Children of about six and up want a robot figure that they can drive from across the room, teach a routine, and pose by hand between runs. We need a remote-control programmable toy humanoid. It must cross hard indoor floors with a visible stride, legs bending and arms and head swinging in time. It must also turn and dance. Its face lights up with eyes and a mouth, and it talks. It answers an existing infrared handset and a hand held before its chest.

Children will twist its arms and push its feet, and it must survive that. Its three colours must not scratch off. The battery may be reached only with a tool, and the toy must not drive while it is on its charging lead.

The maker is a plastics moulder with hand-assembly benches. Its toolroom builds two-plate moulds and can spare very few side cores. Its solder conveyor takes nothing narrower than 45 mm.

| Need | Target or limit |
|---|---|
| Volume | 100,000 a year |
| Standing size, arms down | 310 high, 200 wide, 110 mm deep at most |
| Mass | 500 g at most |
| Supply rating | 3.7 V, 2 W in play |
| Play on one charge | 1 h |
| Charging | micro-USB, 5 V, 3 h at most; plug body 10.6 × 8.5 mm |
| Speed on a hard floor | 0.2 m/s at least |
| Stands without falling | on an 8° slope |
| Push on one foot, forward or back, trunk held | 15 N without damage |
| Posing by hand | arm 90° each way, elbow 80°, head 30° each way |
| Held in each hand | 10 g |
| Handset | 38 kHz infrared, heard up to 40° off straight ahead |

## Design

**What the brief asks of the machine**

One hour at 2 W needs 2 Wh. A 600 mAh lithium polymer cell holds 3.7 × 0.6 = 2.2 Wh, so energy is tight and every motor counts. The other hard cases are a child's hand on an arm, a push on a foot, and a tall figure on a slope.

**Decisions**

1. **Two motors, one in each foot.** Separate hip motors would make four. At about 0.2 A each, the current in play rises from 0.55 to 0.95 A, which is 3.5 W and 38 minutes. Two motors in the trunk would need drives through three moving joints, and would raise the centre of mass by about 13 mm. With a driven wheel in each foot, running both together slides the robot. Running them at different speeds pushes one foot ahead of the other, and that stride becomes the power source for everything above.

2. **Links make each leg one mechanism.** Hip, knee and ankle are three freedoms. Friction joints could hold a pose, but the wheels would have to overcome them at every stride. Instead, one acetal link runs from pelvis to shin and another from thigh to foot, which leaves one freedom. The shin leans half as far as the thigh and the sole stays level. Each link joint is a steel pin with 0.12 mm of play.

3. **One rocker moves legs, arms and head.** It turns about a vertical axis in the hip cap. Balls 14.7 mm from its middle engage cranks on the hips, so one leg goes back as the other goes forward. A yoke screwed to its blade swings the arms about 20° each way, and a friction ring turns the head. No further motor is needed.

4. **The shoulder slips.** With a rigid arm, 10 N at the hand, 94 mm out, puts 78 N on the yoke's ball 12 mm from the axis. That bends its 3.6 mm neck at 55 MPa, close to acetal's 65. So a 48 N spring presses hub and crank together. With friction of 0.2 at mean radii of 5.9 and 3.9 mm, it slips at 48 × 0.2 × 9.8 ≈ 94 mN m. The ball then sees about 8 N, however far the arm is forced. A stop between hub and crank would pass the rest to the ball, and at full stride would leave the arm only 85° one way. So a lug on the hub lands on a rib of each trunk shell, 105° each way from the hanging arm. Of the hand's 0.94 N m it takes 0.85, which is about 120 N at 7 mm from the axis, or 14 MPa on its face.

5. **The hip has a hard stop.** A slip clutch there would let the legs fall out of step. A 5 mm peg on each side of the pelvis runs in an arc of the thigh and stops it at 20°. A 15 N push acts on an effective lever of 77 mm, giving 1.15 N m, or 128 N on the peg 9 mm from the hip. It bears 1.35 mm outside the pelvis wall, which bends it at 14 MPa; ABS takes about 40. One 5 mm steel shaft carries both thighs. The pelvis hangs in the trunk by the hip cap's lugs. At 1.6 mm thick they would bend at about 52 MPa when both feet are pushed the same way with 15 N each. They are 2.3 mm thick, on posts of 3.3 mm, and bend at about 26.

6. **Three cluster gears.** The motor is a 130 size, 13,000 rpm unloaded. Pinion, three 28/10 clusters and a 24-tooth axle gear give 2.8³ × 2.4 = 52.7 to 1. On 24 mm wheels that is 0.31 m/s unloaded, and an estimated 0.25 m/s at 200 rpm loaded. One cluster fewer gives 0.87 m/s unloaded and 2.8 times less torque. Climbing 8° while accelerating at 0.8 m/s² takes 0.9 N, or 5.5 mN m at each driven wheel; 25 is available. The rear wheel has a rubber tyre. The front one is bare, crowned acetal, so that it slides sideways in a turn.

7. **Stance.** The wheels stand 24 mm ahead of and 24.5 mm behind the middle, under a centre of mass estimated at 114 mm. An 8° slope shifts the load by 16 mm. Ramping the motors up over 0.3 s adds 9 mm; at 2 m/s² it would be 23. A skid under the heel, 0.9 mm off the floor, catches a rock backward.

8. **Shells part along their joints.** Limbs split left and right, so pivots, screw bosses and pin seats lie along the mould's opening. Head, trunk and palms split front and back. Only the rocker needs a side core. Limb walls are 1.6 mm, trunk walls 2.0. White, black and blue are separate mouldings, coloured through.

9. **The other posed joints use rubber rings.** The elbow's 10 × 1.5 ring is squeezed in the outer cheek, for an estimated 55 mN m. The 10 g load 59 mm out adds only 6 mN m to the forearm's own weight. Smaller rings hold neck, wrists and fingers.

10. **Electrics.** The main board stands behind the chest with the keys' switches, two infrared emitters and the receiver. The face board is to carry 26 LEDs behind a smoked visor. The cell lies in its own screwed box, away from rocker and speaker. The charging socket's third wire tells the controller to keep both motors off. Cell and charger plugs fit no other socket.

**Bought parts**

- Motors, protected cell, 28 mm speaker, switches, connectors, infrared parts
- Standard steel pins, clips, washers and rubber rings
- 58 thread-forming screws in three sizes

**Making**

- ABS shells, polycarbonate visor, acetal gears and links, TPE tyres: injection moulded. Walls draft 1.5°, bosses 0.6°, and edges where mould halves shut on each other 3.5°.
- Axles, cross pins and hip shaft: cut and pointed from wire, knurled or grooved, nickel plated.
- Clutch springs: coiled. Diffuser and cell tape: die cut.
- Boards: all under 45 mm, so soldered in panels with rails.

**Leads**

A twin lead runs from each motor between the leg links to the main board, with a bow in the shin as slack for knee and hip. Four wires pass through the neck. The arms have none. Coils at the cell, speaker and charger plugs let the back lift away.

**Assembly and service**

1. Close the gearboxes, then stack each foot and shin from the inner half outward, close the thigh round the knee and screw the leg shut.
2. Build hands, forearms and shoulders. Keep the elbow rings dry.
3. Close the head round visor, mask, face board and rocker peg.
4. Clamp hip shaft and link rod under the hip cap; add legs, clips, panels and head.
5. Glue the trim to the chest, then lay the chest on its face. Fit bezel, keys and board, then arms, yoke and the leg frame. Screw yoke to rocker.
6. Fit speaker, charging board and boxed cell in the back. Plug in the leads and close the back with six screws. The same six open it for service; three more open the cell box.

**Check against the brief**

| Target | Verdict |
|---|---|
| 100,000 a year | Not shown: moulded, wire-formed and bought parts with one side core suit it, but mould cavities and bench time must be worked out |
| Size, 310 × 200 × 110 mm | Met: 275 × 171 × 89 mm |
| 500 g | Estimated 420 g; to be tested |
| 3.7 V, 2 W | 0.55 A × 3.7 V = 2.04 W, just over: the controller must hold the mean to 0.54 A; to be tested |
| 1 h | 2.2 Wh ÷ 2 W = 1.1 h; to be tested, little margin |
| Charging, 3 h | 600 ÷ 260 mA = 2.3 h plus the final taper; to be tested. Recess 11.2 × 9 mm takes the plug |
| 0.2 m/s | Estimated 0.25; to be tested |
| 8° slope | 16 mm of 24 used; to be tested |
| 15 N on a foot | Peg 14 MPa, hip cap lugs about 13 MPa; whole path to be tested |
| Posing: elbow 80°, head 30°, arm 90° | Met: elbow 90°, head 35°, arm 105° each way from hanging, at full stride too |
| 10 g | To be tested with the rings' friction |
| 40° reception | Met in geometry: the lens tip sees 51°; range to be tested |
| Colours, battery access | Met: coloured through; the cell lies behind six screws, then three |
| No driving on the lead | To be tested |
| Twisted arms | 10 N swinging the hand: lug 14 MPa; a sideways pull must be worked out and tested |
| Stride, turning, dancing | Hips and arms swing about 20°, head 15° each way; turns and dances to be tested |
| Face, speech, routines, hand before the chest | Not shown: LEDs, controller, sound chips and software aren't in the model yet; they must be added and tested |

**Trade-offs I accept**

- Pushing both feet the same way with 15 N each doubles the load on the hip cap's lugs. A test with both feet must also cover the rocker's pivot, which then takes about 220 N (2 × 1.15 N m ÷ 10.5 mm of hip crank).
- An arm can be left resting on its stop. A test must show that a stride can still slip it there; if not, the clutch spring must be softer.
- A start up an 8° slope shifts the load by 16 + 9 = 25 mm, past the rear wheels at 24.5, and can rock the robot on to its heel skid.
- Link play lets the trunk pitch about 1° each way.
- There are no encoders, so moves are timed and will drift.
- A greased elbow ring lets the forearm sink.
- The motor leads flex at every stride; their life is to be tested.

design.py (build123d, millimetres) builds the pieces and their assembly, and ends with product, the parts list, where each made piece names the folder of its shop programs. Its other words: bodies: what moves as one, the first standing still; joins: how the copies of a body hold; joints: a tree, each at 0 in the pose drawn; stops: copies that meet at the end of a range; loops: pins that close a linkage; couples: gears, screws, belts and cables; rolls: how it runs on the floor; springs: their two ends; cables: drawn only; order: each copy with the way it comes from, and how far; show: about six seconds of the product at work; along: threaded on before the wire is fixed; yearly: how many are made in a year; spec: the ratings, loads, sizes and flows of such a product; drives: what moves each axis; tools: tool points with their payload. Part 1 of 4:

FILE: design.py
"""A remote-control toy humanoid. A motor in each foot drives a wheel; when the feet stride, links keep
the trunk upright and one rocker swings legs, arms and head. Head, arms and hands can also be posed by hand."""

import math
from collections import namedtuple
from functools import cache

from build123d import *


# The robot faces -y; its left side is +x. Limbs part left and right, head and trunk front and back.
SIDE, FRONT, PLAN = Plane.YZ, Plane.XZ, Plane.XY  # outlines in (y, z), (x, z), (x, y); FRONT's depth runs to -y
SIDES, UP = (1, -1), (Align.CENTER, Align.CENTER, Align.MIN)  # left and right; standing on z = 0
SHARP, SOFT = 0, None  # an outline's corner: a crease, or a flowing curve; a number is a blend of that length

# ---- Moulding and screws
WALL, TRUNK_WALL = 1.6, 2.0
DRAFT, CORE_DRAFT, SHUT_DRAFT = 1.5, 0.6, 3.5  # walls; bosses and cores; the edges of windows and posts, which the parting line climbs
CORNER_R, BEVEL_EASE = WALL / 2, 0.3  # inside corners between walls; a limb's inner bevel starts this much sooner, to leave them room
SEAM = 0.12  # each rim stands back from the parting by this, so that the bosses bear
PLAY = 0.25  # pivots, on the diameter
Screw = namedtuple("Screw", "d length head clear pilot recess boss tube")
BIG = Screw(2.3, 8, 4.4, 2.5, 1.8, 4.8, 5.0, 7.2)  # thread-forming pan heads, legs and trunk
SMALL = Screw(2.0, 8, 3.8, 2.2, 1.55, 4.2, 4.2, 6.4)  # arms, head, heels, gearboxes, cell tray and main board
SHORT = SMALL._replace(d=1.7, length=5, head=3.2, pilot=1.3)  # small boards
SCREW_FLOOR, SCREW_SOCKET = 1.5, 1.2  # under the head; the boss's spigot in the tube

# ---- Axes, as (y, z) on the legs
LEG_X = 30
HIP, KNEE, ANKLE = (0, 141.5), (-7, 92), (9, 37.5)
HIP_SWING, KNEE_SWING, ANKLE_SWING, NECK_SWING, ARM_SWING = 20, 12, 12, 15.5, 20.5  # in a stride
SHOULDER_X, SHOULDER_Z, ARM_SPLAY = 43.4, 210.5, 18.5  # the arm's frame: x along the shoulder axis, z up the arm
ELBOW_Z, WRIST_Z, KNUCKLE = -34.8, -73, (2.8, -97.8)
HEAD_TURN, CLUTCH_SWING, ELBOW_BEND, FINGER_OPEN = 35, 105, 90, 90  # by hand; the wrist turns all round

# ---- Leg linkage: the shin leans half of the thigh's swing, and both soles stay level and on the floor
LINK_ROD, CALF_PIN = (11, 141.5), (13.5, 72)  # thigh link, pelvis to shin
THIGH_PIN, FOOT_PIN = (8.5, 97.5), (-12, 25)  # shin link, thigh to foot
THIGH_LINK_BOW, SHIN_LINK_BOW = (19, 101), (-1.5, 38.5)  # each passes behind a boss, the shin link also under the shin's hem
LINK_T, LINK_W, LINK_FLOAT, THIGH_LINK_X = 3.5, 6.6, 0.2, -7  # the shin link lies on the leg's middle
LINK_PIN_D, LINK_PIN_L, LINK_ROD_D, LINK_ROD_L = 3, 16, 4, 50  # ISO 2338 steel pins
LINK_PLAY, LINK_GRIP = 0.12, 0.04  # acetal eyes on steel: the trunk pitches 1 degree each way; a pressed pin's interference
CROSS_PIN_L, CROSS_PIN_GRIP, CROSS_PIN_HUB, CROSS_PIN_SEAT = 38, 7, 6.5, 12  # steel, knurled in the link's hub; it turns in a boss of each foot half
HIP_STOP, HIP_STOP_D, HIP_STOP_END = (-9, 141.5), 5, 20.4  # a peg on the pelvis, in an arc of the thigh
GUSSET_Z, STAY_X, STAY_Y, STAY_Z = 143.8, 17.7, -9.5, 147  # a gusset backs that peg, and a stay ties it to the wall before it

# ---- Foot, about its own seam. Rows: z, half width at the ball, at the ankle, toe y, heel y
SOLE_RIM = (1, 20.8, 21.3, -44, 38)
FOOT = [(8.5, 25.1, 23.4, -49, 40), (19, 24.3, 23.4, -47.5, 40),
        (25, 22.8, 23.3, -44.5, 39.7), (29, 21, 23.2, -41, 39.3), (33, 18.8, 23.1, -35.5, 38.6), (37, 16.5, 22.8, -27, 37.6), (39, 15.3, 22.6, -22, 37)]
SOLE_Z, SOLE_DRAFT = 2, 1
HEEL_SKID, HEEL_SKID_HALF = [(35, 2.6), (35.7, 0.9), (37.2, 0.9), (37.7, 2.6)], 9  # it catches a rock backward
FOOT_TOP = [(-60, 38.2), (-16, 38.2), (-5, 33.3), (50, 33.3)]  # instep, falling to the collar
FOOT_MOUTH = [(11.5, -20), (21, -7.5), (21, 24), (14, 31.3)]  # the opening that the shin leans in
INSTEP = [(-34, 30, SHARP, 0.5), (-29, 42.4, 1.2, 0.9), (-22, 45.2, 1.2, 0.9), (-12, 45.2, SHARP, 0.5), (-12, 30, SHARP, 0.2)]
INSTEP_FLAT, INSTEP_HALF = 8, 11
TOE_STEP, TOE_STEP_DEPTH = [(-43, 34), (-36, 26.4, 10), (-30, 21, 10), (-20, 15.5, 1), (28, 19.5, 2), (28, 26.5, 2), (-18, 24.6, 3), (-28, 29.2, 10), (-39, 37)], 0.5  # the sunk band behind the toe cap
TOE_FACET, TOE_FACET_SWEEP = [(-51.2, 12.3), (-36.3, 36.2), (-60, 36.2), (-60, 12.3)], 4  # the flat across the toe cap
ANKLE_NOTCHES, FINE_LINE = range(0, 181, 45), (0.5, 0.35)  # round the outer disc; a fine line's width and depth
ANKLE_DISC_D, ANKLE_DISC_X, ANKLE_PIN_D, ANKLE_HUB_X = 25, 24.8, 6, 17.5
TOE_SCREW, HEEL_SCREW, GEARBOX_PEG = (-40.6, 12.5), (33.2, 27), (-19, 28.5)
HEEL_WEB_X = 10  # from here outward the heel's screw tube is one with the walls

# ---- Foot drive: a 130 motor, 10/28 three times and 10/24, 52.7 to 1
WHEEL_D, WHEEL_W, RIM_D = 24, 12, 19
DRIVE_AXLE, IDLE_AXLE, MOTOR_AT = (24.5, WHEEL_D / 2), (-24, WHEEL_D / 2), (0, 13.4)
AXLE_D, AXLE_L, AXLE_CHAMFER, RUNNING_BORE, GEAR_BORE, PRESS_BORE = 2, 40, 0.25, 2.2, 2.12, 1.94
IDLE_PIN_D, IDLE_PIN_L, IDLE_CROWN = 3, 30, 0.5  # the idle wheel is bare acetal, so that it slides sideways in a turn
GEAR_PIN_X, GEAR_PIN_L = 7.9, 12  # shut in between a blind seat in the frame and one in the cover
MODULE, PINION_TEETH, CLUSTER_TEETH, AXLE_TEETH, SHIFT, BACKLASH = 0.5, 10, 28, 24, 0.4, 0.09
FIRST_GEAR_ANGLE, LAST_GEAR_ANGLE = 41, 116  # seen from the motor and from the axle
FRAME_X, FRAME_T, COVER_X, COVER_T = 7, 1.5, 19, 1.2
GEAR_X, GEAR_STEP, GEAR_W, CLUSTER_L, AXLE_GEAR_W = 9, 2.5, 2, 4.8, 2.2
GEAR_ROOM = [(-7.5, 5.3, 5), (31.3, 5.3, 6.7), (31.3, 27.4, 7.8), (-7.5, 27.4, 1.9)]
GEARBOX_SCREWS = [(-5.6, 25.4), (14, 26.3)]
MOTOR_D, MOTOR_FLATS, MOTOR_L, MOTOR_CAP, MOTOR_BOSS = 20.1, 15.1, 25, 5, 6.1  # standard FA-130 can
MOTOR_REAR_D, MOTOR_REAR_L, MOTOR_SHAFT_L, MOTOR_SHAFT_OUT = 10, 2.3, 38, 9.4  # its rear boss, and its shaft, which comes through that boss
MOTOR_TAB_Y, MOTOR_TAB_L, SLEEVE_L = 6.6, 3, 12
SLEEVE_R = 0.7  # at the root of the motor's sleeve; the can's own edge is rounder

# ---- Shin and thigh, in the foot's frame. Outlines: y, z, corner, slope of the bevel. Seams, bevel lines and flanks: x, z
SHIN = [(-15, 24, SHARP, 0.5), (-15, 36, SOFT, 1.5), (-15.3, 44, SOFT, 1.5), (-19, 60, SOFT, 1.5), (-25, 79.6, SHARP, 1.0), (-16, 85.6, SHARP, 0.6),
        (17, 85.6, 2, 0.6), (20.5, 73, SOFT, 1.0), (29.8, 58, SOFT, 1.1), (29.8, 39, SOFT, 1.1), (25, 24, SHARP, 0.5)]
SHIN_SEAM = [(0, 38), (-1.8, 90)]
SHIN_BEVEL = {1: [(11.5, 40), (9.5, 80)], -1: [(-12, 40), (-17, 80)]}
SHIN_FLANK = {1: [(20.3, 15), (20.4, 42), (20.8, 55), (17.7, 66), (14.6, 78.5), (10.5, 92)], -1: [(-20.3, 15), (-20.4, 42), (-20.5, 52), (-22.2, 57), (-21, 66), (-19.3, 79), (-18, 92)]}
SHIN_HEM = [(-25, 37.6), (0, 31.9), (10, 30.4), (36, 34)]
SHIN_SCREWS = [(-8.5, 50, -4.5, 17), (19.5, 58, -0.5, 13)]  # y, z, the boss's tip, the pilot's depth
SHIN_VENTS, VENT_L, VENT_W, VENT_TILT = [(6, 68), (8.5, 62.5), (11, 57)], 11, 2, 25
KNEE_X, KNEE_TONGUE_HALF, KNEE_TONGUE = -2.2, 9.5, [(-16.3, 80), (-16.3, 100.5, 8.5), (1, 100.5, 8.5), (1, 80)]
CALF_BOX, CALF_BOX_X = [(3.5, 60), (3.5, 89.5), (25.3, 89.5, 2), (25.3, 60)], {1: 7.9, -1: -11.2}
THIGH = [(-17, 89, SHARP, 0.5), (-24.5, 97.6, SHARP, 0.7), (-22.5, 116, SOFT, 0.8), (-17.2, 136, SOFT, 0.8), (-14, 147.2, SOFT, 0.7), (-5.7, 155.3, SOFT, 0.55),
         (5.7, 155.3, SOFT, 0.55), (13.8, 147.2, SOFT, 0.6), (13.8, 134, SOFT, 0.7), (13.6, 112, SOFT, 0.7), (11.8, 89, SHARP, 0.5)]
THIGH_SEAM = [(-2, 96), (-5.7, 153)]
THIGH_BEVEL = {1: [(7.3, 99), (-0.6, 153)], -1: [(-17.3, 99), (-16.5, 153)]}
THIGH_SIDE = [(13, 104), (5.2, 151)]  # the flat that carries the panel
THIGH_FLANK = {1: [(THIGH_SIDE[0][0], 80), THIGH_SIDE[0], THIGH_SIDE[1]], -1: [(-19.7, 80), (-19.7, 115.3), (-17.9, 119), (-17.9, 165)]}
THIGH_HEM_Z, HIP_FACE_X, HIP_RECESS = 94.8, -11.6, (17.4, 19.9)  # the recess round the pelvis: radius at its floor, at its mouth
ROD_WINDOW = [(20, -6.4), (7.7, -6.4, 1), (7.7, 3), (4, 6.6, 1), (4, 10.2, 1), (20, 10.2)]  # about the hip, for the link rod and the motor leads
THIGH_SCREWS = [(-2.5, 131, -3, 9.5), (-9, 112, -1, 11)]  # from the inner side
KNEE_DISC_D, KNEE_DISC_X, KNEE_RING_D, KNEE_JOINT_X = 19, {1: (11.5, 16.1), -1: (-15.7, -21)}, 12, 3
PANEL = [(-7, 151, 5.5), (-10.4, 133), (-9.9, 131.2), (-11.9, 124.2), (-13.4, 123), (-18.5, 107, 4), (-9, 103, 4), (7, 112, 7), (6.5, 151, 5.5)]
PANEL_T, PANEL_VENTS = 3.3, [(-3, 122), (-5, 116.5), (-7.5, 111)]
PANEL_PEGS, PANEL_PEG_D = [(-6.2, 125.5), (1.5, 116)], 2.8

# ---- Pelvis. Rows: z, half width, front y, back y
PELVIS = [(127.2, 15.5, -6.5, 9), (130.2, 16.8, -13, 13), (135, 17.55, -17, 15.1), (141.5, 17.85, -18, 15.7), (151, 18.15, -18.9, 16.3)]
PELVIS_TOP, PELVIS_STRAPS = 149.8, [(-6.8, -3.7), (-3.3, 3.3), (3.7, 6.8)]
HIP_SHAFT_D, HIP_SHAFT_L, HIP_SHAFT_CHAMFER, HIP_BORE = 5, 78, 0.3, 5.15  # one steel shaft carries both thighs, each by both its halves
CLIP_GROOVE, CLIP_D, CLIP_T, CLIP_X = 4, 9, 0.7, 6.5  # DIN 6799 4, under the thigh's panel; x in the leg's frame
HIP_SLEEVE_D, HIP_PLUG, HIP_PLUG_L = 9.6, 7.4, 6
CRANK_ROOM_D = 11.3  # in the pelvis's wall, for that sleeve and the swinging root of its fork
HIP_SADDLE, SADDLE_SLIT = (7.2, 10.2), 0.5  # the cap stands on the front bosses; the rear screws draw its saddles on to shaft and rod
HIP_CAP_Z, HIP_CAP_T, HIP_CAP_HALF = 145.3, 2, (11.5, 13.4)
HIP_CAP_SCREWS = [(s * sum(HIP_SADDLE) / 2, way * 6) for s in SIDES for way in SIDES]
LUG_X, LUG_Z, LUG_REACH = (5, 11), (153, 155.3), 16.5  # the pelvis hangs in the trunk by four lugs
CAP_RIB_X, CAP_RIB_DIP = (3.8, 6.2), 6.2  # two ribs keep those lugs in their pockets; they dip this far each way under the rocker's beam

# ---- Rocker, cranks and shoulder clutch
Ball = namedtuple("Ball", "d neck reach prong")  # reach: from its centre to the root of its neck; prong: of its fork
HIP_BALL, ARM_BALL, FORK_PLAY = Ball(5.6, 4.4, 2.4, 3.5), Ball(4.6, 3.6, 3.2, 1.5), 0.15  # the hip's bears 30 N at each foot
ROCKER_T, ROCKER_HALF, ROCKER_COLLAR_D = 3, 4.5, 6.8
ROCKER_PIVOT_D, ROCKER_CORE_D, ROCKER_PIVOT_Z, ROCKER_BEAM = 6, 2.2, (144.5, 149.7), (10, 4)  # the beam's depth and height at its middle
HIP_BALL_X, HIP_CRANK_R, HIP_FORK_T = 14.7, 10.5, 4
ARM_BALL_X, ARM_CRANK_R, ARM_FORK_L, ARM_FORK_TIP = -32, 12, 14, 0.8  # in the arm's frame
YOKE_HALF, YOKE_H, YOKE_DEPTH = 7.5, 7, (4, 7)  # the bridge before the blade, and its boss
HUB_FACE_X, HUB_FLANGE_T, HUB_FLANGE_D, HUB_TAB_Z, HUB_JOURNAL_D = -11.2, 1.2, 26, 18.3, 14
CLUTCH_X, CRANK_X, CRANK_D, COLUMN_D, COLUMN_END = -16.2, (-18.9, -20.7), 18, 5, 2
CLUTCH_RELIEF, HUB_PEGS = 9.4, [(-8.5, 0), (8.5, 0)]  # inside that diameter the clutch's faces don't touch
HUB_STOP, HUB_STOP_X = [(5.55, 5), (3.8, 11.3)], (-15.2, -16.7)  # the lug that stops the arm: half width and height; it tapers to land flat on its rib
SPRING_D, SPRING_WIRE, SPRING_COILS, SPRING_FREE, SPRING_FITTED = 8.8, 1.1, 3, 11.5, 7  # 48 N: the clutch slips at 94 mN m
WASHER_D, WASHER_BORE, WASHER_T = 9, 3.2, 0.8  # ISO 7093 M3

# ---- Arm, in its own frame
CAP_HALF, CAP_LOW, CAP_HIGH, CAP_TIP = 15.8, -17.4, 16.3, 16.4
CAP_HEM = [(18, 3), (15, -2.4), (7.3, -3.7), (0, -6.4), (-5.4, -10.6), (-9, -15.2), (-10, -20)]
ARM_BALL_D, ARM_SHAFT_HALF = 25, 7
ARM_SHAFT = [(6.5, 0), (6.5, -17.1), (4.5, -17.1), (4.5, -18.9), (6, -18.9), (6, -20.5)]
ELBOW_R, TONGUE_HALF, CHEEK_X, ELBOW_HEEL = 8, 5.3, 11.9, 20  # the heels meet on a ray this far above the horizontal
ELBOW, ELBOW_SCREW = (0, ELBOW_Z), (0, ELBOW_Z, -TONGUE_HALF - 0.2 - SCREW_SOCKET, 15)
TENON_HALF, TENON_END, TENON_SCREW = 5, -26.3, (0, -22.9, *ELBOW_SCREW[2:])  # the upper arm's end, pinned and clamped in the elbow block
CHEEK_LINES, TONGUE_LINES = [164], [146, 186]  # across the knuckle's front, as angles about the elbow
ELBOW_TOP, ELBOW_BROW, ELBOW_BACK = -17.2, 13, 11.5
ELBOW_HUB_D = 8.4  # inside the forearm's tongue, round the elbow's pin
FOREARM_FRONT, FOREARM_BACK = [(-12, -59, SOFT, 0.8), (-9, WRIST_Z, 1.5, 0.45)], [(9, WRIST_Z, 1.5, 0.45), (12.3, -56, SOFT, 0.8)]
FOREARM_BEVEL = {1: [(9, -45), (6.3, -73)], -1: [(-9.8, -45), (-4.8, -73)]}
FOREARM_FLANK = {1: [(8.8, -78), (11.5, -66), (13.6, -56), (13.5, -45), (11.4, -39), (11.4, -25)], -1: [(-6.4, -78), (-6.9, -65), (-7.3, -61), (-10.8, -57), (-12.9, -42), (-11.5, -35), (-11.5, -25)]}
FOREARM_SCREWS = [(0, -49.5, 0, 11), (0, -63, -0.5, 9.5)]
PEG_D, PEG_HEAD_D = 5, 8  # the mushroom pegs of wrist and neck
RING_CORD, RING_SQUEEZED = 1, 0.75  # friction rings of neck, wrists and fingers
ELBOW_RING, ELBOW_RING_X, SPIGOT_D, SPIGOT_X = (10, 1.5), 7.4, 10.1, 8.8  # squeezed 17% between the forearm's spigot and the cheek: 55 mN m
RING_LEAD, RING_LEAD_ANGLE, RING_LEAD_R = 1.3, 18, 0.3  # the cheek's lead-in for that ring, with rounded edges, to ISO 3601-2
CHEEK_BORE, SPIGOT_SHOULDER_D = 12.4, 11.8  # at the bore's floor; the shoulder keeps the ring past the lead-in
CHEEK_WALL_D = 15  # inside the block, a wall closes that bore all round
HAND = [(-72, 10, 13.3), (-77, 12.2, 13.7), (-82, 13.9, 13.9), (-90, 14.1, 13.9), (-95, 12.4, 13.9), (-103, 8.6, 13.9)]  # z, the back's x, half depth
HAND_FLAP = [(-7.2, -73.2, 3), (-10.8, -77.2, 3), (-7.2, -81.8, 5), (-2.9, -83.6), (0, -86.4, 2), (11, -86.9), (11.2, -94), (17, -94.3), (17, -73.7)]
PALM = [(-5.8, -73.05), (-8.9, -75.3), (-9.2, -78.8), (-6.6, -81.8), (-2.9, -83.6), (0, -87), (-0.8, -98), (17, -98), (17, -73.05)]
THUMB = [(-8.5, -77.5), (-10.8, -78.2), (-15.1, -83.2), (-13.6, -86.7), (-12.9, -90.5), (-9.3, -93.45), (-5.5, -93.45), (-5.6, -91.6), (-8.1, -87.1), (-5.7, -81.5)]
THUMB_CORE = [(-10.3, -80.3), (-13.2, -83.5), (-11.3, -89.7), (-8.2, -91.8), (-9.9, -87.2), (-8.2, -82.5)]
THUMB_T, THUMB_JOINT, PALM_SCREW = 7.4, (-11, -86.8), (4.5, -80.5, 0.5, 9.5)
KNUCKLE_R, KNUCKLE_PIN_D, FINGERS, FINGER_W = 4.3, 3, 4, 4.75
FINGER_TIP_X, FINGER_TOP, FINGER_BOTTOM, FINGER_CREASES = -12.7, -93.5, -104.3, (-6, -1)

# ---- Trunk. Rows: z, half width, front y, back y
TORSO = [(147, 25.6, -21.2, 19.4), (155, 26.5, -22, 20), (159, 26.2, -22, 20.3), (163, 25.6, -22.3, 21), (168, 29.4, -23, 22.3), (175, 32.2, -23.7, 24), (184, 35, -24.5, 26),
         (192, 37.3, -24.8, 26.7), (200, 37, -24, 26.3), (208, 35, -22, 24.3), (215, 31.3, -18.7, 20.3), (220, 27, -14.5, 16), (225, 22.5, -9, 10)]
TORSO_FULL, TORSO_SIDE_X, SADDLE_RIB_X = 2.8, -12.7, (-17.2, -18.7)  # x in the arm's frame
COLLAR = [(0, 219.6), (11, 219.6), (17, 220.4), (22.4, 222.8), (40, 222.8)]
COLLAR_SLOPES = [(0, 3), (11.5, 30)]  # from this depth on, the collar falls by this angle
BELT_Z, BELT_HEM = 150.1, [(18.3, 152.5), (32, 154)]
HIP_ARCH_R = 14.7
BREAST = [(170, -25.6), (178, -27.3), (185, -28.2), (192, -28.4), (200, -27.3), (208, -24.6), (214, -21.2), (221, -15.6)]  # the breastplate's middle line: z, y
BREAST_BOW = 125  # its radius in plan
BREAST_EDGE = [(11.8, 178, 26.6, 0.25, -0.7), (18.8, 182.2, 26.4, 0.6, -0.62), (27.2, 192, 25.4, 0.45, -0.25), (22.5, 208, 22.6, 0.45, 0.05), (15.8, 222, 15, 0.45, 0)]  # x, z, depth; the bevel's run in x and z for 1 of depth
STERNUM, ENGRAVE = [(8.1, 210.4), (5.8, 197), (7.2, 195), (7.2, 185), (4.4, 183.4), (3.7, 176)], 0.6
RIB_LINE = [(14.9, 168.3), (35, 176.6), (35, 175.6), (14.9, 167.3)]
RIB_PLATE = [(15.5, 166.9), (14.5, 165), (19.2, 163.8), (22.4, 164), (28.4, 172.2)]
BELT_PLATE, PLATE_RISE = [(11.2, 164.5), (17.8, 153), (17.8, 147.5)], 0.8  # a bevelled shield on each side of the trim's tongue
COLLAR_NOTCH = [(3.4, 218.2), (5.6, 221)]
WAIST = [(151, 23.8, -19.6, 18), (163, 23.4, -19.8, 18.6), (180, 26.4, -21.4, 20)]  # the floor under the trim
TRIM, TRIM_T = [(7.9, 176.8), (14.7, 167.8), (13.3, 164.7), (19, 163.1), (32, 163.2), (32, 159.1), (15.5, 159), (11.7, 162.6), (4.6, 163.7), (2.4, 155.5)], 1.2
TRIM_LINES = (171.3, 165.6)
APRON, APRON_DEPTH = [(12.3, 152), (12.3, 141.6), (6.4, 136.7)], (19.9, 21.4)
BUCKLE, BUCKLE_FOOT = [(2.8, 151.8), (4.2, 153.3), (7, 153.3), (11, 150.2), (6.9, 146)], [(6.8, 145.2), (6.8, 140.5), (4.2, 137.6)]
PORT_Z, PORT_PITCH, PORT_D, PORT_BORE, PORT_BAR, PORT_FRONT, BEZEL_SEAT = 190, 10.7, (7.6, 6.6), 4.4, 1.6, (29.2, 28.4), 23.4
BEZEL_PEGS = [(-16.5, PORT_Z), (16.5, PORT_Z)]
Key = namedtuple("Key", "z outline face seat")
MODE_KEY = Key(200.3, [(-4.1, 3.4, 0.7), (-3.6, -3.4, 0.7), (3.6, -3.4, 0.7), (4.1, 3.4, 0.7)], 28.4, 23.6)
POWER_KEY = Key(171.3, [(4.5 * math.cos(k * math.pi / 3), 4.2 * math.sin(k * math.pi / 3), 0.5) for k in range(6)], 24.2, 18.4)
KEY_BEVEL = 0.8
TRUNK_SCREWS = [(s * x, z, 0, depth) for s in SIDES for x, z, depth in [(14.5, 210.5, 15), (27.4, 181, 13), (18, 160.8, 10)]]
LIP_Z, LIP_T, LIP_H = (172, 190), 0.95, 1.3

# ---- Electrics; depths run forward from the parting
BOARD_T, MAIN_DEPTH = 1.2, 11.5
MAIN_BOARD = [(s * x, z) for s in SIDES for x, z in [(20, 15.5), (20, -17.5), (14.5, -23.5)][::s]]  # about the middle port
MAIN_SCREWS = [(s * 16.5, z) for s in SIDES for z in (174.5, 202)]
Plug = namedtuple("Plug", "ways pitch end deep body high hole")  # end: beyond the last pin; body: the socket's height; high: with its plug
TWO_WAY, THREE_WAY, FOUR_WAY = (Plug(ways, 1.25, 1.5, 3.2, 4.2, 5.7, 0.5) for ways in (2, 3, 4))  # 1.25 mm wire-to-board pairs
CELL_PLUG = Plug(2, 2, 1.95, 4.5, 6, 8, 0.8)  # JST PH 2.0. Cell and charger each have a plug that fits no other socket
MAIN_SOCKETS = {"left motor": (9, 169.5, TWO_WAY), "right motor": (-9, 169.5, TWO_WAY), "speaker": (-8.5, 202.3, TWO_WAY),
                "cell": (9, 176.5, CELL_PLUG), "charger": (-9, 176.5, THREE_WAY), "face": (8, 202.3, FOUR_WAY)}  # x, z
SWITCH_W, SWITCH_H, SWITCH_BODY_H, SWITCH_BUTTON, SWITCH_TRAVEL = 6, 5, 3.5, 3.5, 0.25  # standard 6 x 6 x 5 tactile switch
KEY_FREE = 0.3  # between a key's flange and the chest, so that no tolerance presses the switch
EMITTER_D, EMITTER_L, EMITTER_STAND, LEAD_PITCH, LEAD_HOLE = 3, 5.2, 9.5, 2.54, 0.9  # standard 3 mm lamp
RECEIVER, RECEIVER_LENS_R, RECEIVER_STAND, RECEIVER_DROP = (5, 7, 2.8), 2, 10.4, 3.6  # TSOP38238; it stands inside its port
RECEIVER_FLARE = 6.2  # the middle port's mouth lets the lens see 45 degrees round
EMITTER_PINS, RECEIVER_PINS = [(0, way * LEAD_PITCH / 2) for way in SIDES], [(k * LEAD_PITCH, -RECEIVER_DROP) for k in (-1, 0, 1)]
CHARGE_BOARD = [(s * x, z) for s in SIDES for x, z in [(13.5, 7), (13.5, -7)][::s]]  # about the socket
CHARGE_Z, CHARGE_Y, CHARGE_SCREWS, CHARGE_SOCKET = 163.5, 13.4, [(-10.7, 163.5), (10.7, 163.5)], (-7, 168, THREE_WAY)
USB_SHELL, USB_LEGS, USB_WINDOW, USB_FLOOR = (7.5, 2.5, 6.5), 7, (11.2, 9), 1.4  # micro-USB B; the recess takes its 10.6 x 8.5 plug body, and its floor shuts the board off
SPEAKER_Z, SPEAKER_Y, SPEAKER_D, SPEAKER_H, SPEAKER_RIM, SPEAKER_GASKET, SPEAKER_PADS = 192, 22.3, 28, 5, 2, 0.6, -8.9
CELL_Z, CELL_Y, CELL_T, CELL_W, CELL_L, CELL_BOARD_L = 189.5, 15.2, 5, 30, 41.5, 4.5  # 503040 pouch
TAPE, TRAY_WALL, TRAY_EAR, TRAY_ROOM = (34, 26, 0.8), 1, 1.2, 0.5  # the room round the cell lets it swell
TRAY_RIM = CELL_Y - CELL_T - TRAY_ROOM
TRAY_SCREWS = [(x, z, -TRAY_RIM - TRAY_EAR, 7) for x, z in [(0, 208.8), (17.5, 169.8), (-17.5, 169.8)]]
CELL_LEAD = (18.5, 178.5)  # it leaves by a notch in the lid
WIRE_D = 0.9  # 28 AWG

# ---- Head. Rows of the front: depth, half width, chin z, crown z, fullness below and above the widest line
HEAD = [(-4, 29.9, 220.05, 273.5, 2.8, 2.9), (0, 29.7, 220.2, 273.2, 2.8, 2.9), (6, 29.4, 220.35, 272.7, 2.8, 2.9), (12, 28.6, 220.5, 271, 2.85, 3), (17, 27.1, 220.7, 267.8, 3, 3.25),
        (19.4, 25.7, 220.95, 265.2, 3.1, 3.6), (20.5, 24.5, 221.3, 263.2, 3.2, 3.9)]
HEAD_MID, HEAD_BACK, FACE_RIM = 246.5, 23, 17.7
CROWN_RIDGES = [(0, 5, 273.9, 15), (12.3, 4.4, 274.6, 15), (19, 4, 271, 13)]  # x, half width, top z, length
STUDS, STUD_D, STUD_TIP = [(2.9, 268.3), (-2.9, 268.3)], 2.4, 17.6
CROWN_PLATE, MARK_DEPTH = [(5.8, 265.4), (7.2, 267), (7.2, 280)], 0.4  # the raised plate that carries them
CHEEK_MARKS = [((25.8, 241), 1.5, 1, 90), ((25.2, 237), 1.9, 1.2, 80), ((24.1, 233.3), 2.4, 1.4, 70), ((-22.4, 229.3), 3.2, 1.6, 125)]  # at, length, width, tilt
VISOR_HALF, VISOR_LOW, VISOR_HIGH, VISOR_FULL, VISOR_FRONT, VISOR_BACK = 23.4, 222.4, 262, (3.2, 4.1), 25.3, 16.5
NECK_D, NECK_FLANGE_D, NECK_Z, NECK_WIRE_X = 18, 21, (215, 216.7), 5.6
NECK_LUG_HALF, NECK_LUG_REACH, NECK_STOP_Y = 3.5, 14.5, 8  # the head's lug stops on two ribs of the back
EAR_Z, EAR_D, EAR_X, EAR_SPIGOT, EAR_CHEEK = 246.5, 20.4, (32.3, 33.8), (5, 7), 26.5
EAR_LUG = [(-3, 9), (-10.5, 9.4), (-10.8, 7.2), (-6, 4.5)]
HEAD_SCREWS = [(s * 13, 266.2, 0, 11) for s in SIDES]
MASK_SCREWS = [(s * 19.8, 244, 0, 14) for s in SIDES]
EYE_X, EYE_Z, DOT_PITCH, DOT_D = 8.2, 248.6, (4.2, 2.7), 1.7
EYES = [(s * EYE_X + i * DOT_PITCH[0], EYE_Z + j * DOT_PITCH[1]) for s in (-1, 1) for i in (-1, 0, 1) for j in (-1, 0, 1)]
MOUTH = [(i * DOT_PITCH[0], z) for z, row in [(232.6, (-1, 0, 1)), (230.6, (-0.5, 0.5)), (228.6, (-1, 0, 1))] for i in row]
FACE_DEPTH, FACE_Z, FACE_SCREWS, FACE_SOCKET = 13, 242, [(-13, 238), (13, 238)], (10.5, 230, FOUR_WAY)
DIFFUSER, DIFFUSER_T, DIFFUSER_HOLE = [(7.5, -16), (18.5, -7.5), (18.5, 8), (14.5, 12.5)], 0.2, SMALL.boss + 0.2  # about the board's middle
FACE_BOARD = [(s * x, z) for s in SIDES for x, z in [(14, 15), (16.5, 12.5), (16.5, -13), (13.5, -16)][::s]]  # about its middle


# ======== Shaping tools

def tan(degrees):
    return math.tan(math.radians(degrees))


def polar(centre, radius, degrees):
    return centre[0] + radius * math.cos(math.radians(degrees)), centre[1] + radius * math.sin(math.radians(degrees))


def mirrored(half):
    """A whole outline from its right half."""
    return [*half, *((-p[0], *p[1:]) for p in reversed(half) if p[0])]


def x_at(line, z):
    """x at height z on a line of (x, z) points."""
    (x0, z0), (x1, z1) = next((pair for pair in zip(line, line[1:]) if z <= pair[1][1]), line[-2:])
    return x0 + (x1 - x0) * (z - z0) / (z1 - z0)


def mitres(outline):
    """How each corner moves when all sides move inward by 1."""
    points = [Vector(*p[:2]) for p in outline]
    sides = [b - a for a, b in zip(points, points[1:] + points[:1])]
    hand = math.copysign(1, sum(p.cross(s).Z for p, s in zip(points, sides)))
    inward = [Vector(-s.Y, s.X).normalized() * hand for s in sides]
    return [(a + b) / max(1 + a.dot(b), 0.3) for a, b in zip(inward[-1:] + inward, inward)]


def inset(outline, by):
    """The outline moved inward, by one amount or by one for each corner."""
    amounts = by if isinstance(by, list) else [by] * len(outline)
    return [(p[0] + m.X * d, p[1] + m.Y * d, *p[2:]) for p, m, d in zip(outline, mitres(outline), amounts)]


def rounded(outline, plane, depth, by=0.0):
    """A wire of lines and arcs through corners (u, v) or (u, v, radius), moved inward."""
    points, corners = [plane.from_local_coords((*p[:2], depth)) for p in inset(outline, by)], []
    for k, (p, m) in enumerate(zip(outline, mitres(outline))):
        at = points[k]
        if len(p) < 3:
            corners.append([at])
            continue
        a, b = (points[k - 1] - at).normalized(), (points[(k + 1) % len(points)] - at).normalized()
        convex = math.copysign(1, (a + b).dot(plane.x_dir * m.X + plane.y_dir * m.Y))
        radius, half = max(p[2] - convex * by, 0.15), math.acos(a.dot(b)) / 2
        reach = radius / math.tan(half)
        corners.append([at + a * reach, at + (a + b).normalized() * (radius / math.sin(half) - radius), at + b * reach])
    edges = []
    for corner, following in zip(corners, corners[1:] + corners[:1]):
        edges += [Edge.make_three_point_arc(*corner)] if len(corner) > 1 else []
        edges.append(Edge.make_line(corner[-1], following[0]))
    return Wire(edges)


def prism(plane, outline, start, end, draft=DRAFT, by=0.0):
    """An outline, true at start, drawn along the plane's normal to end and narrowing by the draft."""
    if not draft:
        return Solid.extrude(Face(rounded(outline, plane, start, by)), plane.z_dir * (end - start))
    return Solid.make_loft([rounded(outline, plane, start, by), rounded(outline, plane, end, by + abs(end - start) * tan(draft))], ruled=True)


def box(u0, u1, v0, v1, *radius):
    return [(u0, v0, *radius), (u1, v0, *radius), (u1, v1, *radius), (u0, v1, *radius)]


def cone(plane, at, d, tip, root, draft=CORE_DRAFT):
    """A boss or a cored hole: d across at its tip, growing by the draft toward its root."""
    base = Plane(plane.from_local_coords((*at[:2], tip)), x_dir=plane.x_dir, z_dir=plane.z_dir * math.copysign(1, root - tip))
    length = abs(root - tip)
    return Solid.make_cone(d / 2, d / 2 + length * tan(draft), length, base) if draft else Solid.make_cylinder(d / 2, length, base)


def turned(plane, at, profile):
    """A profile of (radius, depth) or (radius, depth, corner radius) points turned about the plane's normal through at."""
    section = Plane(plane.from_local_coords((*at[:2], 0)), plane.x_dir, -plane.y_dir)
    return Solid.revolve(Face(rounded(profile, section, 0)), 360, Axis(section.origin, plane.z_dir))


def round_end(solid, way, radius):
    """The solid with the edges of its end that way rounded."""
    return solid.fillet(radius, solid.faces().sort_by(Axis((0, 0, 0), way))[-1].edges()) if radius else solid


def sector(centre, inner, outer, start, end):
    """A piece of a ring, as a face."""
    arcs = [[(*polar(centre, r, a), 0) for a in (start, (start + end) / 2, end)] for r in (inner, outer)]
    return Face(Wire([Edge.make_three_point_arc(*arcs[0]), Edge.make_line(arcs[0][2], arcs[1][2]), Edge.make_three_point_arc(*arcs[1][::-1]), Edge.make_line(arcs[1][0], arcs[0][0])]))


def flowing(points, corners):
    """A closed wire that creases at the SHARP points and flows past the others. The first point is SHARP."""
    edges, poles = [], [points[0]]
    for k in range(1, len(points) + 1):
        before, at, after, corner = points[k - 1], points[k % len(points)], points[(k + 1) % len(points)], corners[k % len(points)]
        if corner:
            poles += [at + (before - at) * min(corner / (before - at).length, 0.4), at, at + (after - at) * min(corner / (after - at).length, 0.4)]
            continue
        poles.append(at)
        if corner == SHARP:
            spans = len(poles) - 2
            edges.append(Edge.make_bspline(poles, [0, 0, *(i / spans for i in range(spans + 1)), 1, 1], 2) if spans else Edge.make_line(*poles))
            poles = [at]
    return Wire(edges)


def spread(rows, count):
    """Rows at even steps, on curves that pass through the given ones and never overshoot them."""
    steps = [math.hypot(b[0] - a[0], max(abs(v - u) for u, v in zip(a[1:], b[1:]))) for a, b in zip(rows, rows[1:])]
    rates = [[(v - u) / h for u, v in zip(a, b)] for a, b, h in zip(rows, rows[1:], steps)]
    slopes = [rates[0], *([2 * p * q / (p + q) if p * q > 0 else 0 for p, q in zip(a, b)] for a, b in zip(rates, rates[1:])), rates[-1]]
    out = []
    for i in range(count):
        s, k = i * sum(steps) / (count - 1), 0
        while k < len(steps) - 1 and s > steps[k]:
            s, k = s - steps[k], k + 1
        t, h = s / steps[k], steps[k]
        out.append([(1 + 2 * t) * (1 - t) ** 2 * a + t * (1 - t) ** 2 * h * p + t * t * (3 - 2 * t) * b + t * t * (t - 1) * h * q for a, b, p, q in zip(rows[k], rows[k + 1], slopes[k], slopes[k + 1])])
    return out


def sculpt(plane, rows, section, wall=0.0, count=14):
    """A smooth solid along the plane's normal through rows of (depth, the section's sizes); with wall, the room inside it."""
    rows = spread(rows, count)
    rings, wires = [section(*row[1:]) for row in rows], []
    for k, ring in enumerate(rings):
        a, b = max(k - 1, 0), min(k + 1, count - 1)
        slopes = [Vector(q[0] - p[0], q[1] - p[1]).dot(m.normalized()) / (rows[b][0] - rows[a][0]) for p, q, m in zip(rings[a], rings[b], mitres(ring))]
        ring = inset(ring, [wall * min(math.hypot(1, slope), 2.6) for slope in slopes])
        wires.append(flowing([plane.from_local_coords((*p[:2], rows[k][0])) for p in ring], [p[2] for p in ring]))
    return Solid.make_loft(wires)


def quadrant(degrees, full):
    """A point of a unit outline that is a circle at fullness 2 and nearly square at 6."""
    c, s = math.cos(math.radians(degrees)), math.sin(math.radians(degrees))
    radius = (abs(c) ** full + abs(s) ** full) ** (-1 / full)
    return radius * c, radius * s


def oval(half, low, high, mid, full, lean=0.0, centre=0.0):
    """A full oval, widest at mid; full is (below, above); both halves lean in from mid by that draft."""
    ring = []
    for degrees in range(0, 360, 12):
        c, s = quadrant(degrees, full[degrees < 180])
        rise = s * (high - mid if degrees < 180 else mid - low)
        ring.append((centre + c * (half - abs(rise) * tan(lean)), mid + rise, SOFT if degrees % 180 else SHARP))
    return ring


def dome(plane, half, low, high, mid, full, start, end, swell, wall=0.0, past=0.0, centre=0.0):
    """An oval at start that closes to a crown at end, as full as swell; it runs on behind start by past."""
    way, depth, lean, rows = math.copysign(1, end - start), abs(end - start) - wall, 0.04, []
    for c, s in [(1, -past / depth)] * bool(past) + [quadrant(degrees, swell) for degrees in range(0, 85, 7)]:
        f = c * (1 - lean * s)
        rows.append((start + way * depth * s, (half - wall) * f, mid + (low + wall - mid) * f, mid + (high - wall - mid) * f))
    return sculpt(plane, rows, lambda *sizes: oval(*sizes, mid, full, centre=centre))


def outside(flank, side, corner=SOFT):
    """All that lies on that side of a line of (x, z) points, from front to back."""
    far = side * 80
    outline = [(*flank[0], SHARP), *((*p, corner) for p in flank[1:-1]), (*flank[-1], SHARP), (far, flank[-1][1], SHARP), (far, flank[0][1], SHARP)]
    return Solid.extrude(Face(flowing([Vector(x, -70, z) for x, z, _ in outline], [p[2] for p in outline])), (0, 140, 0))


def limb(outline, side, seam, bevel, flank, wall=0.0, corner=SOFT, crown=2.5):
    """One side of a limb: its outline stands on the seam, is crowned out to the bevel line, and bevelled from there to the flank."""
    rings, near, far = [], x_at(seam, outline[0][1]) - side * 10, side * (max(abs(x) for x, _ in flank) + 4)
    crowned = [wall + side * (x_at(bevel, p[1]) - x_at(seam, p[1])) * tan(crown) for p in outline]
    edge = [x_at(flank, p[1]) + side * 1.2 for p in outline]
    bevelled = [d + p[3] * max(side * (x - x_at(bevel, p[1])), 0.5) for d, p, x in zip(crowned, outline, edge)]
    for xs, by in (([near] * len(outline), [wall + side * (near - x_at(seam, p[1])) * tan(crown) for p in outline]),
                   ([x_at(bevel, p[1]) - side * wall / 2 for p in outline], crowned), ([x - side * wall / 2 for x in edge], bevelled), ([far] * len(outline), bevelled)):
        rings.append(flowing([Vector(x, *p[:2]) for x, p in zip(xs, inset(outline, by))], [p[2] for p in outline]))
    line = [(x_at(flank, z), z) for z in (flank[0][1] - 10, *(z for _, z in flank[1:-1]), flank[-1][1] + 10)]
    return Solid.make_loft(rings, ruled=True).cut(outside([(x - side * wall * 1.05, z) for x, z in line], side, corner))


def limb_room(outline, side, seam, bevel, flank, low, high, crown=2.5):
    """The room inside a limb, with the creases rounded that reach between those heights."""
    room = limb(outline, side, seam, [(x - side * BEVEL_EASE, z) for x, z in bevel], flank, WALL, crown=crown).solid()
    creases = room.edges() - room.faces().sort_by(Axis.X, reverse=side < 0)[0].edges()
    return room.fillet(CORNER_R, [edge for edge in creases if edge.bounding_box().max.Z > low and edge.bounding_box().min.Z < high])


def other_side(side, seam=((0, 0), (0, 1))):
    """What the half on that side leaves to the other half."""
    return outside([(x_at(seam, z) + side * SEAM, z) for z in (-130, 300)], -side)


def screw_posts(plane, screws, heads, side, size, reach=40):
    """Tubes in the half where the heads lie, bosses in the other. screws: (u, v, the boss's tip, the pilot's depth)."""
    if side == heads:
        return [cone(plane, s, size.tube, s[2] - side * SCREW_SOCKET, side * reach) for s in screws]
    return [cone(plane, s, size.boss, s[2], side * reach) for s in screws]


def screw_holes(plane, screws, heads, side, size):
    """Recess, clearance hole and socket in the tubes; pilot holes with a lead-in in the bosses."""
    if side != heads:
        r = size.pilot / 2
        return [turned(plane, s, [(0, s[2] - side), (r + 0.35, s[2] - side), (r + 0.35, s[2]), (r + 0.04, s[2] + side * 0.4), (r + 0.04 - s[3] * tan(CORE_DRAFT), s[2] + side * s[3]), (0, s[2] + side * s[3])]) for s in screws]
    socket, clear, recess = size.boss / 2 + 0.06, size.clear / 2, size.recess / 2
    steps = [(0, -3), (socket + 0.1, -3), (socket, 0), (clear, 0), (clear, SCREW_FLOOR), (recess, SCREW_FLOOR), (recess + 40 * tan(CORE_DRAFT), SCREW_FLOOR + 40), (0, SCREW_FLOOR + 40)]
    return [turned(plane, s, [(r, s[2] + side * depth) for r, depth in steps]) for s in screws]


def pin_seat(at, d, mouth, floor, end=None, draft=CORE_DRAFT):
    """A bore along x with a lead-in, from its mouth to the floor that its pin stops on, where it is d across, and cored on to end."""
    way, r = math.copysign(1, floor - mouth), d / 2
    wide = r + abs(floor - mouth) * tan(draft)
    core = [(0, floor)] if end is None else [(r - 0.4, floor), (r - 0.6, end), (0, end)]
    return turned(SIDE, at, [(0, mouth - way), (wide + 0.35, mouth - way), (wide + 0.3, mouth), (wide, mouth + way * 0.3), (r, floor), *core])


def eye(at, d, start, end, land=None):
    """A bore along x with a lead-in at both ends; a long one is straight over its land, and drafted from there."""
    r = d / 2
    near, far = (r + abs(a - b) * tan(CORE_DRAFT) for a, b in zip(land or (start, end), (start, end)))
    return turned(SIDE, at, [(0, start), (near + 0.3, start), (near, start + 0.3), *((r, x) for x in land or ()), (far, end - 0.3), (far + 0.3, end), (0, end)])


def slot(centre, length, width, degrees):
    """A round-ended outline."""
    corners = box(-length / 2, length / 2, -width / 2, width / 2)
    return [(*polar(polar(centre, u, degrees), v, degrees + 90), width * 0.42) for u, v in corners]


def rim_lines(centre, radius, angles, start, end):
    """Fine grooves along x, across the rim of a disc."""
    wide, deep = FINE_LINE
    vee = [(radius - deep, -wide / 4), (radius + deep, -wide), (radius + deep, wide), (radius - deep, wide / 4)]
    return [prism(SIDE, [polar(polar(centre, u, angle), v, angle + 90) for u, v in vee], start, end, -DRAFT) for angle in angles]


# ======== Foot and its drive

def foot_section(ball, ankle, toe, heel):
    length = 2 - toe
    half = [(ball * 0.5, toe + 0.9, SOFT), (ball, toe + 0.17 * length, SOFT), (ball + 0.1, toe + 0.6 * length, SOFT), (ankle, 2, SOFT), (ankle, 14, SOFT), (ankle, heel - 10, SOFT), (ankle - 1.5, heel - 0.9, SOFT), (ankle - 13, heel - 0.4, SOFT)]
    return [(0, toe, SHARP), *half, (0, heel, SHARP), *((-x, y, c) for x, y, c in reversed(half))]

@cache
def foot_body(side, wall=0.0):
    with BuildPart() as body:
        add(sculpt(PLAN, [(FOOT[0][0] - 9, *FOOT[0][1:]), *FOOT], foot_section, wall, 16))
        rim = [(SOLE_RIM[0] + f * (FOOT[0][0] - SOLE_RIM[0]), *(a + f * (b - a) for a, b in zip(SOLE_RIM[1:], FOOT[0][1:]))) for f in (0, 6)]
        add(sculpt(PLAN, rim, foot_section, wall, 2), mode=Mode.INTERSECT)
        add(prism(SIDE, [(y, z - wall) for y, z in FOOT_TOP] + [(50, 70), (-60, 70)], 0, side * 30, -DRAFT), mode=Mode.SUBTRACT)
        add(prism(SIDE, [(y, z - wall) for y, z in FOOT_TOP] + [(50, 70), (-60, 70)], 0, -side * 30, -DRAFT), mode=Mode.SUBTRACT)
        add([prism(SIDE, TOE_FACET, 0, way * 30, -TOE_FACET_SWEEP, -wall) for way in SIDES], mode=Mode.SUBTRACT)
        sole = [(-30, SOLE_Z + wall + 30 * tan(SOLE_DRAFT)), (0, SOLE_Z + wall), (30, SOLE_Z + wall + 30 * tan(SOLE_DRAFT)), (30, -5), (-30, -5)]
        add(prism(FRONT, sole, -60, 60, 0), mode=Mode.SUBTRACT)
        add(limb(INSTEP, side, [(0, 0), (0, 1)], [(side * INSTEP_FLAT, 0), (side * INSTEP_FLAT, 1)], [(side * INSTEP_HALF, 25), (side * INSTEP_HALF, 50)], wall))
    return body.part


def foot_room(side):
    """The room inside one half, rounded where the sole meets the wall."""
    room = foot_body(side, WALL).solid().split(SIDE.offset(side * SEAM / 2), Keep.TOP if side > 0 else Keep.BOTTOM).solid()
    return room.fillet(CORNER_R, [room.faces().sort_by(Axis.Z)[0].edges().sort_by(SortBy.LENGTH)[-1]])


def foot_half(side, heads):
    """The gears lie on the +x side of either foot; the screws go in from the side toward the other foot."""
    frame = FRAME_X + FRAME_T * (side > 0)  # the face of the gear frame that this half bears on
    toe = [(*TOE_SCREW, 0, 17)]
    mouth_x = FOOT_MOUTH[1][0]
    mouth = [(-side * 12, FOOT_MOUTH[0][1] - 0.6), *((side * x, y) for x, y in FOOT_MOUTH), (-side * 12, FOOT_MOUTH[-1][1] + 0.7)]
    with BuildPart() as hollow:
        add([foot_room(side), other_side(side), prism(PLAN, mouth, 28, 60, 0)])
        for y, _ in (DRIVE_AXLE, IDLE_AXLE):  # wheel windows
            add(prism(SIDE, box(y - 10.1, y + 10.1, -2, 5.8), -side, side * (WHEEL_W / 2 + 0.8), SHUT_DRAFT))
        add(screw_posts(SIDE, toe, heads, side, BIG), mode=Mode.SUBTRACT)
        add(cone(SIDE, HEEL_SCREW, SMALL.tube if side == heads else SMALL.boss, frame, side * 30), mode=Mode.SUBTRACT)
        if side == heads:  # the root of the heel's tube is joined to the collar and the heel, so that no deep fin of steel stands between them
            add(prism(SIDE, box(HEEL_SCREW[0] - 1.6, 45, HEEL_SCREW[1] - 1.5, 35), side * HEEL_WEB_X, side * 30, -CORE_DRAFT), mode=Mode.SUBTRACT)
        add(cone(SIDE, GEARBOX_PEG, 4.4 if side > 0 else 5, frame, side * 30), mode=Mode.SUBTRACT)
        for axle, d in [(IDLE_AXLE, IDLE_PIN_D)] + [(DRIVE_AXLE, AXLE_D)] * (side < 0):
            add(cone(SIDE, axle, d + 2.8, side * (WHEEL_W / 2 + 0.8), side * 30), mode=Mode.SUBTRACT)
        add(cone(SIDE, FOOT_PIN, 5.6, side * CROSS_PIN_SEAT, side * 30), mode=Mode.SUBTRACT)
        if side < 0:  # a pad behind the motor's rear boss
            add(cone(SIDE, MOTOR_AT, 7, FRAME_X - MOTOR_L - MOTOR_REAR_L - 0.2, -30), mode=Mode.SUBTRACT)
    with BuildPart() as step:
        add(prism(SIDE, TOE_STEP, 0, side * 30, -1))
        add(foot_body(side, TOE_STEP_DEPTH), mode=Mode.SUBTRACT)
    r, face = ANKLE_DISC_D / 2, ANKLE_DISC_X
    with BuildPart() as half:
        add(foot_body(side))
        add(step.part, mode=Mode.SUBTRACT)
        add(turned(SIDE, ANKLE, [(u, side * x) for u, x in [(0, mouth_x - 0.5), (r, mouth_x - 0.5), (r - 0.2, face - 1.2), (r - 1.5, face), (7, face), (6.2, face - 1), (4.2, face - 1), (3.6, face - 0.3), (0, face - 0.3)]]))
        if side != heads:
            add(rim_lines(ANKLE, r - 0.1, ANKLE_NOTCHES, side * (mouth_x - 1), side * (face + 1)), mode=Mode.SUBTRACT)
        add(prism(SIDE, HEEL_SKID, 0, side * HEEL_SKID_HALF, SOLE_DRAFT))
        add(hollow.part, mode=Mode.SUBTRACT)
        add(turned(SIDE, ANKLE, [(u, side * x) for u, x in [(1.6, mouth_x + 1), (1.65, ANKLE_HUB_X), (ANKLE_PIN_D / 2 - 0.4, ANKLE_HUB_X), (ANKLE_PIN_D / 2 - 0.05, ANKLE_HUB_X + 0.4), (ANKLE_PIN_D / 2, mouth_x + 1)]]))
        add(pin_seat(FOOT_PIN, LINK_PIN_D + LINK_PLAY, side * CROSS_PIN_SEAT, side * (CROSS_PIN_L / 2 + LINK_FLOAT)), mode=Mode.SUBTRACT)
        add(pin_seat(IDLE_AXLE, IDLE_PIN_D + 0.05, side * (WHEEL_W / 2 + 0.8), side * (IDLE_PIN_L / 2 + 0.2), side * 21), mode=Mode.SUBTRACT)
        add(screw_holes(SIDE, toe, heads, side, BIG), mode=Mode.SUBTRACT)
        add(screw_holes(SIDE, [(*HEEL_SCREW, frame, 8 if side > 0 else 17)], heads, side, SMALL), mode=Mode.SUBTRACT)
        if side > 0:  # the peg that locates the gear frame
            add(cone(SIDE, GEARBOX_PEG, 2.6, FRAME_X - 2.5, frame + 1))
        else:
            add(cone(SIDE, GEARBOX_PEG, 2.25, -17, frame + 1), mode=Mode.SUBTRACT)
            add(cone(SIDE, DRIVE_AXLE, RUNNING_BORE - 0.05, -AXLE_L / 2 - 0.5, -5), mode=Mode.SUBTRACT)
            add(cone(SIDE, MOTOR_AT, AXLE_D + 1.4, FRAME_X + MOTOR_SHAFT_OUT - MOTOR_SHAFT_L - 0.7, -15), mode=Mode.SUBTRACT)  # the shaft's rear end turns free
    return half.part


def make_left_foot_inner():
    return foot_half(-1, -1)


def make_left_foot_outer():
    return foot_half(1, -1)


def make_right_foot_inner():
    return foot_half(1, 1)


def make_right_foot_outer():
    return foot_half(-1, 1)


def gear_centres():
    """The three cluster pins, from the motor to the axle."""
    pitch = MODULE * (PINION_TEETH + CLUSTER_TEETH) / 2
    first, last = polar(MOTOR_AT, pitch, FIRST_GEAR_ANGLE), polar(DRIVE_AXLE, MODULE * (PINION_TEETH + AXLE_TEETH) / 2, LAST_GEAR_ANGLE)
    return [first, polar(first, pitch, bearing(first, last) - math.degrees(math.acos(math.dist(first, last) / 2 / pitch))), last]


def bearing(a, b):
    return math.degrees(math.atan2(b[1] - a[1], b[0] - a[0]))


def gear_turns():
    """How far the pinion, each cluster and the axle gear stand turned, so that every tooth faces a gap."""
    centres, turns = [MOTOR_AT, *gear_centres(), DRIVE_AXLE], [0]
    for a, b, teeth in zip(centres, centres[1:], [CLUSTER_TEETH] * 3 + [AXLE_TEETH]):
        turns.append(bearing(b, a) + 180 / teeth + (bearing(a, b) - turns[-1]) * PINION_TEETH / teeth)
    return turns


def gear_face(teeth, shift):
    """Involute teeth of 20 degrees, the first on the x axis."""
    pitch, alpha = MODULE * teeth / 2, math.radians(20)
    base, tip, root = pitch * math.cos(alpha), pitch + MODULE * (1 + 0.8 * shift if shift > 0 else 1 + shift), pitch - MODULE * (1.25 - shift)
    involute = lambda a: math.tan(a) - a
    half = lambda r: math.degrees((MODULE * (math.pi / 2 + 2 * shift * math.tan(alpha)) - BACKLASH / 2) / (2 * pitch) + involute(alpha) - involute(math.acos(min(base / r, 1))))
    low, edges = max(base, root + 0.1), []
    for k in range(teeth):
        at = lambda r, way, step=0: (*polar((0, 0), r, (k + step) * 360 / teeth + way * half(r)), 0)
        edges += [Edge.make_line(at(root, -1), at(low, -1)), Edge.make_three_point_arc(at(low, -1), at((low + tip) / 2, -1), at(tip, -1)), Edge.make_line(at(tip, -1), at(tip, 1)),
                  Edge.make_three_point_arc(at(tip, 1), at((low + tip) / 2, 1), at(low, 1)), Edge.make_line(at(low, 1), at(root, 1)), Edge.make_line(at(root, 1), at(root, -1, 1))]
    return Face(Wire(edges))


def make_pinion():
    with BuildPart() as pinion:
        extrude(gear_face(PINION_TEETH, SHIFT), 2 * GEAR_W, dir=(0, 0, 1))
        Hole(PRESS_BORE / 2)
    return pinion.part


def make_cluster_gear():
    with BuildPart() as gear:
        extrude(gear_face(CLUSTER_TEETH, -SHIFT), GEAR_W, dir=(0, 0, 1))
        extrude(gear_face(PINION_TEETH, SHIFT), CLUSTER_L, dir=(0, 0, 1))
        Hole(GEAR_BORE / 2)
    return gear.part


def make_axle_gear():
    with BuildPart() as gear:
        extrude(gear_face(AXLE_TEETH, -SHIFT), AXLE_GEAR_W, dir=(0, 0, 1))
        Hole(PRESS_BORE / 2)
    return gear.part


def make_axle():
    with BuildPart() as axle:
        Cylinder(AXLE_D / 2, AXLE_L)
        chamfer(axle.edges().filter_by(GeomType.CIRCLE), AXLE_CHAMFER)
    return axle.part


def web_corners(section):
    """Where a wheel's web meets its hub and its rim."""
    return [corner for corner in section.vertices() if math.isclose(abs(corner.Y), WALL / 2)]


def make_wheel():
    """A rim on a web, with a hub that is pressed on the knurled axle."""
    r, w, hub = RIM_D / 2, WHEEL_W / 2, WHEEL_W / 2 + 0.6
    upper = [(PRESS_BORE / 2, hub - 0.3), (PRESS_BORE / 2 + 0.3, hub), (2.3, hub), (2.4, WALL / 2), (r - WALL, WALL / 2), (r - WALL + 0.1, w), (r - 0.4, w), (r - 0.07, w - 0.4)]
    with BuildPart() as wheel:
        with BuildSketch(Plane.XZ) as section:
            Polygon(*upper, (r, 0), *((u, -v) for u, v in reversed(upper)), align=None)
            fillet(web_corners(section), CORNER_R)
        revolve(axis=Axis.Z)
    return wheel.part


def make_idle_wheel():
    """Hard and crowned; it turns on a pin."""
    r, w, hub, bore = WHEEL_D / 2, WHEEL_W / 2, WHEEL_W / 2 + 0.6, (IDLE_PIN_D + LINK_PLAY) / 2
    upper = [(bore, 3), (bore + 0.04, hub - 0.3), (bore + 0.3, hub), (bore + 1.3, hub), (bore + 1.4, WALL / 2), (r - 2, WALL / 2), (r - 1.9, w), (r - IDLE_CROWN, w)]
    with BuildPart() as wheel:
        with BuildSketch(Plane.XZ) as section:
            with BuildLine():
                Polyline(*reversed(upper), *((u, -v) for u, v in upper))
                ThreePointArc((r - IDLE_CROWN, -w), (r, 0), upper[-1])
            make_face()
            fillet(web_corners(section), CORNER_R)
        revolve(axis=Axis.Z)
    return wheel.part


def make_tyre():
    r, w = RIM_D / 2 - 0.25, WHEEL_W / 2  # stretched over the rim
    with BuildPart() as tyre:
        with BuildSketch(Plane.XZ):
            Polygon((r, -w), (WHEEL_D / 2 - 0.8, -w), (WHEEL_D / 2 - 0.08, -w + 0.8), (WHEEL_D / 2, 0), (WHEEL_D / 2 - 0.08, w - 0.8), (WHEEL_D / 2 - 0.8, w), (r, w), (r - 0.07, 0), align=None)
        revolve(axis=Axis.Z)
    return tyre.part


def motor_outline(by):
    """The can's section, grown by that much, with its flats level."""
    with BuildSketch() as outline:
        with Locations(MOTOR_AT):
            Circle(MOTOR_D / 2 + by)
            Rectangle(2 * MOTOR_D, MOTOR_FLATS + 2 * by, mode=Mode.INTERSECT)
    return outline.sketch.face()


def make_gear_frame():
    """The plate that carries the gear pins, with the motor's sleeve behind it."""
    inner = FRAME_X + FRAME_T
    can = lambda grown, draft: Solid.make_loft([(SIDE.offset(x) * motor_outline(grown - (FRAME_X - x) * tan(draft))).outer_wire() for x in (FRAME_X, FRAME_X - SLEEVE_L)], ruled=True)
    with BuildPart() as blend:  # the sleeve's root is rounded above and behind it, where the plate runs on
        add([can(1.3, CORE_DRAFT), cone(SIDE, MOTOR_AT, 2 * MOTOR_D, FRAME_X, inner, 0)])
        fillet(blend.faces().filter_by(SIDE).sort_by(Axis.X)[1].inner_wires()[0].edges(), SLEEVE_R)
        add(prism(SIDE, box(MOTOR_AT[0] - 6, MOTOR_AT[0] + 15, MOTOR_AT[1] - 8, MOTOR_AT[1] + 10), FRAME_X - 1, inner, 0), mode=Mode.INTERSECT)
    with BuildPart() as frame:
        with BuildSketch(SIDE.offset(FRAME_X)):
            add(Face(rounded(GEAR_ROOM, PLAN, 0, -COVER_T)))
            add(motor_outline(1.4))
            with Locations(FOOT_PIN):
                Circle(3.8)
            for ear, root in ((GEARBOX_PEG, (-5, 21)), (HEEL_SCREW, (26, 21))):
                add(Face(rounded(slot(((ear[0] + root[0]) / 2, (ear[1] + root[1]) / 2), math.dist(ear, root) + 4.8, 5, bearing(root, ear)), PLAN, 0)))
        extrude(amount=FRAME_T)
        add([can(1.3, CORE_DRAFT), blend.part])
        add(round_end(can(0.05, -CORE_DRAFT), (1, 0, 0), SLEEVE_R), mode=Mode.SUBTRACT)
        for k, pin in enumerate(gear_centres()):  # each gear's shoulder
            add(cone(SIDE, pin, 3.8, GEAR_X + k * GEAR_STEP - 0.2, inner))
            add(cone(SIDE, pin, PRESS_BORE, GEAR_PIN_X, COVER_X, 0), mode=Mode.SUBTRACT)
        add(cone(SIDE, DRIVE_AXLE, 4, inner + 2.5, inner))
        for at, d in [(MOTOR_AT, MOTOR_BOSS + 0.1), (DRIVE_AXLE, RUNNING_BORE), (GEARBOX_PEG, 2.8), (FOOT_PIN, LINK_PIN_D + 0.6), *((s, SMALL.clear) for s in (HEEL_SCREW, *GEARBOX_SCREWS))]:
            add(cone(SIDE, at, d, FRAME_X, COVER_X, 0), mode=Mode.SUBTRACT)
    return frame.part
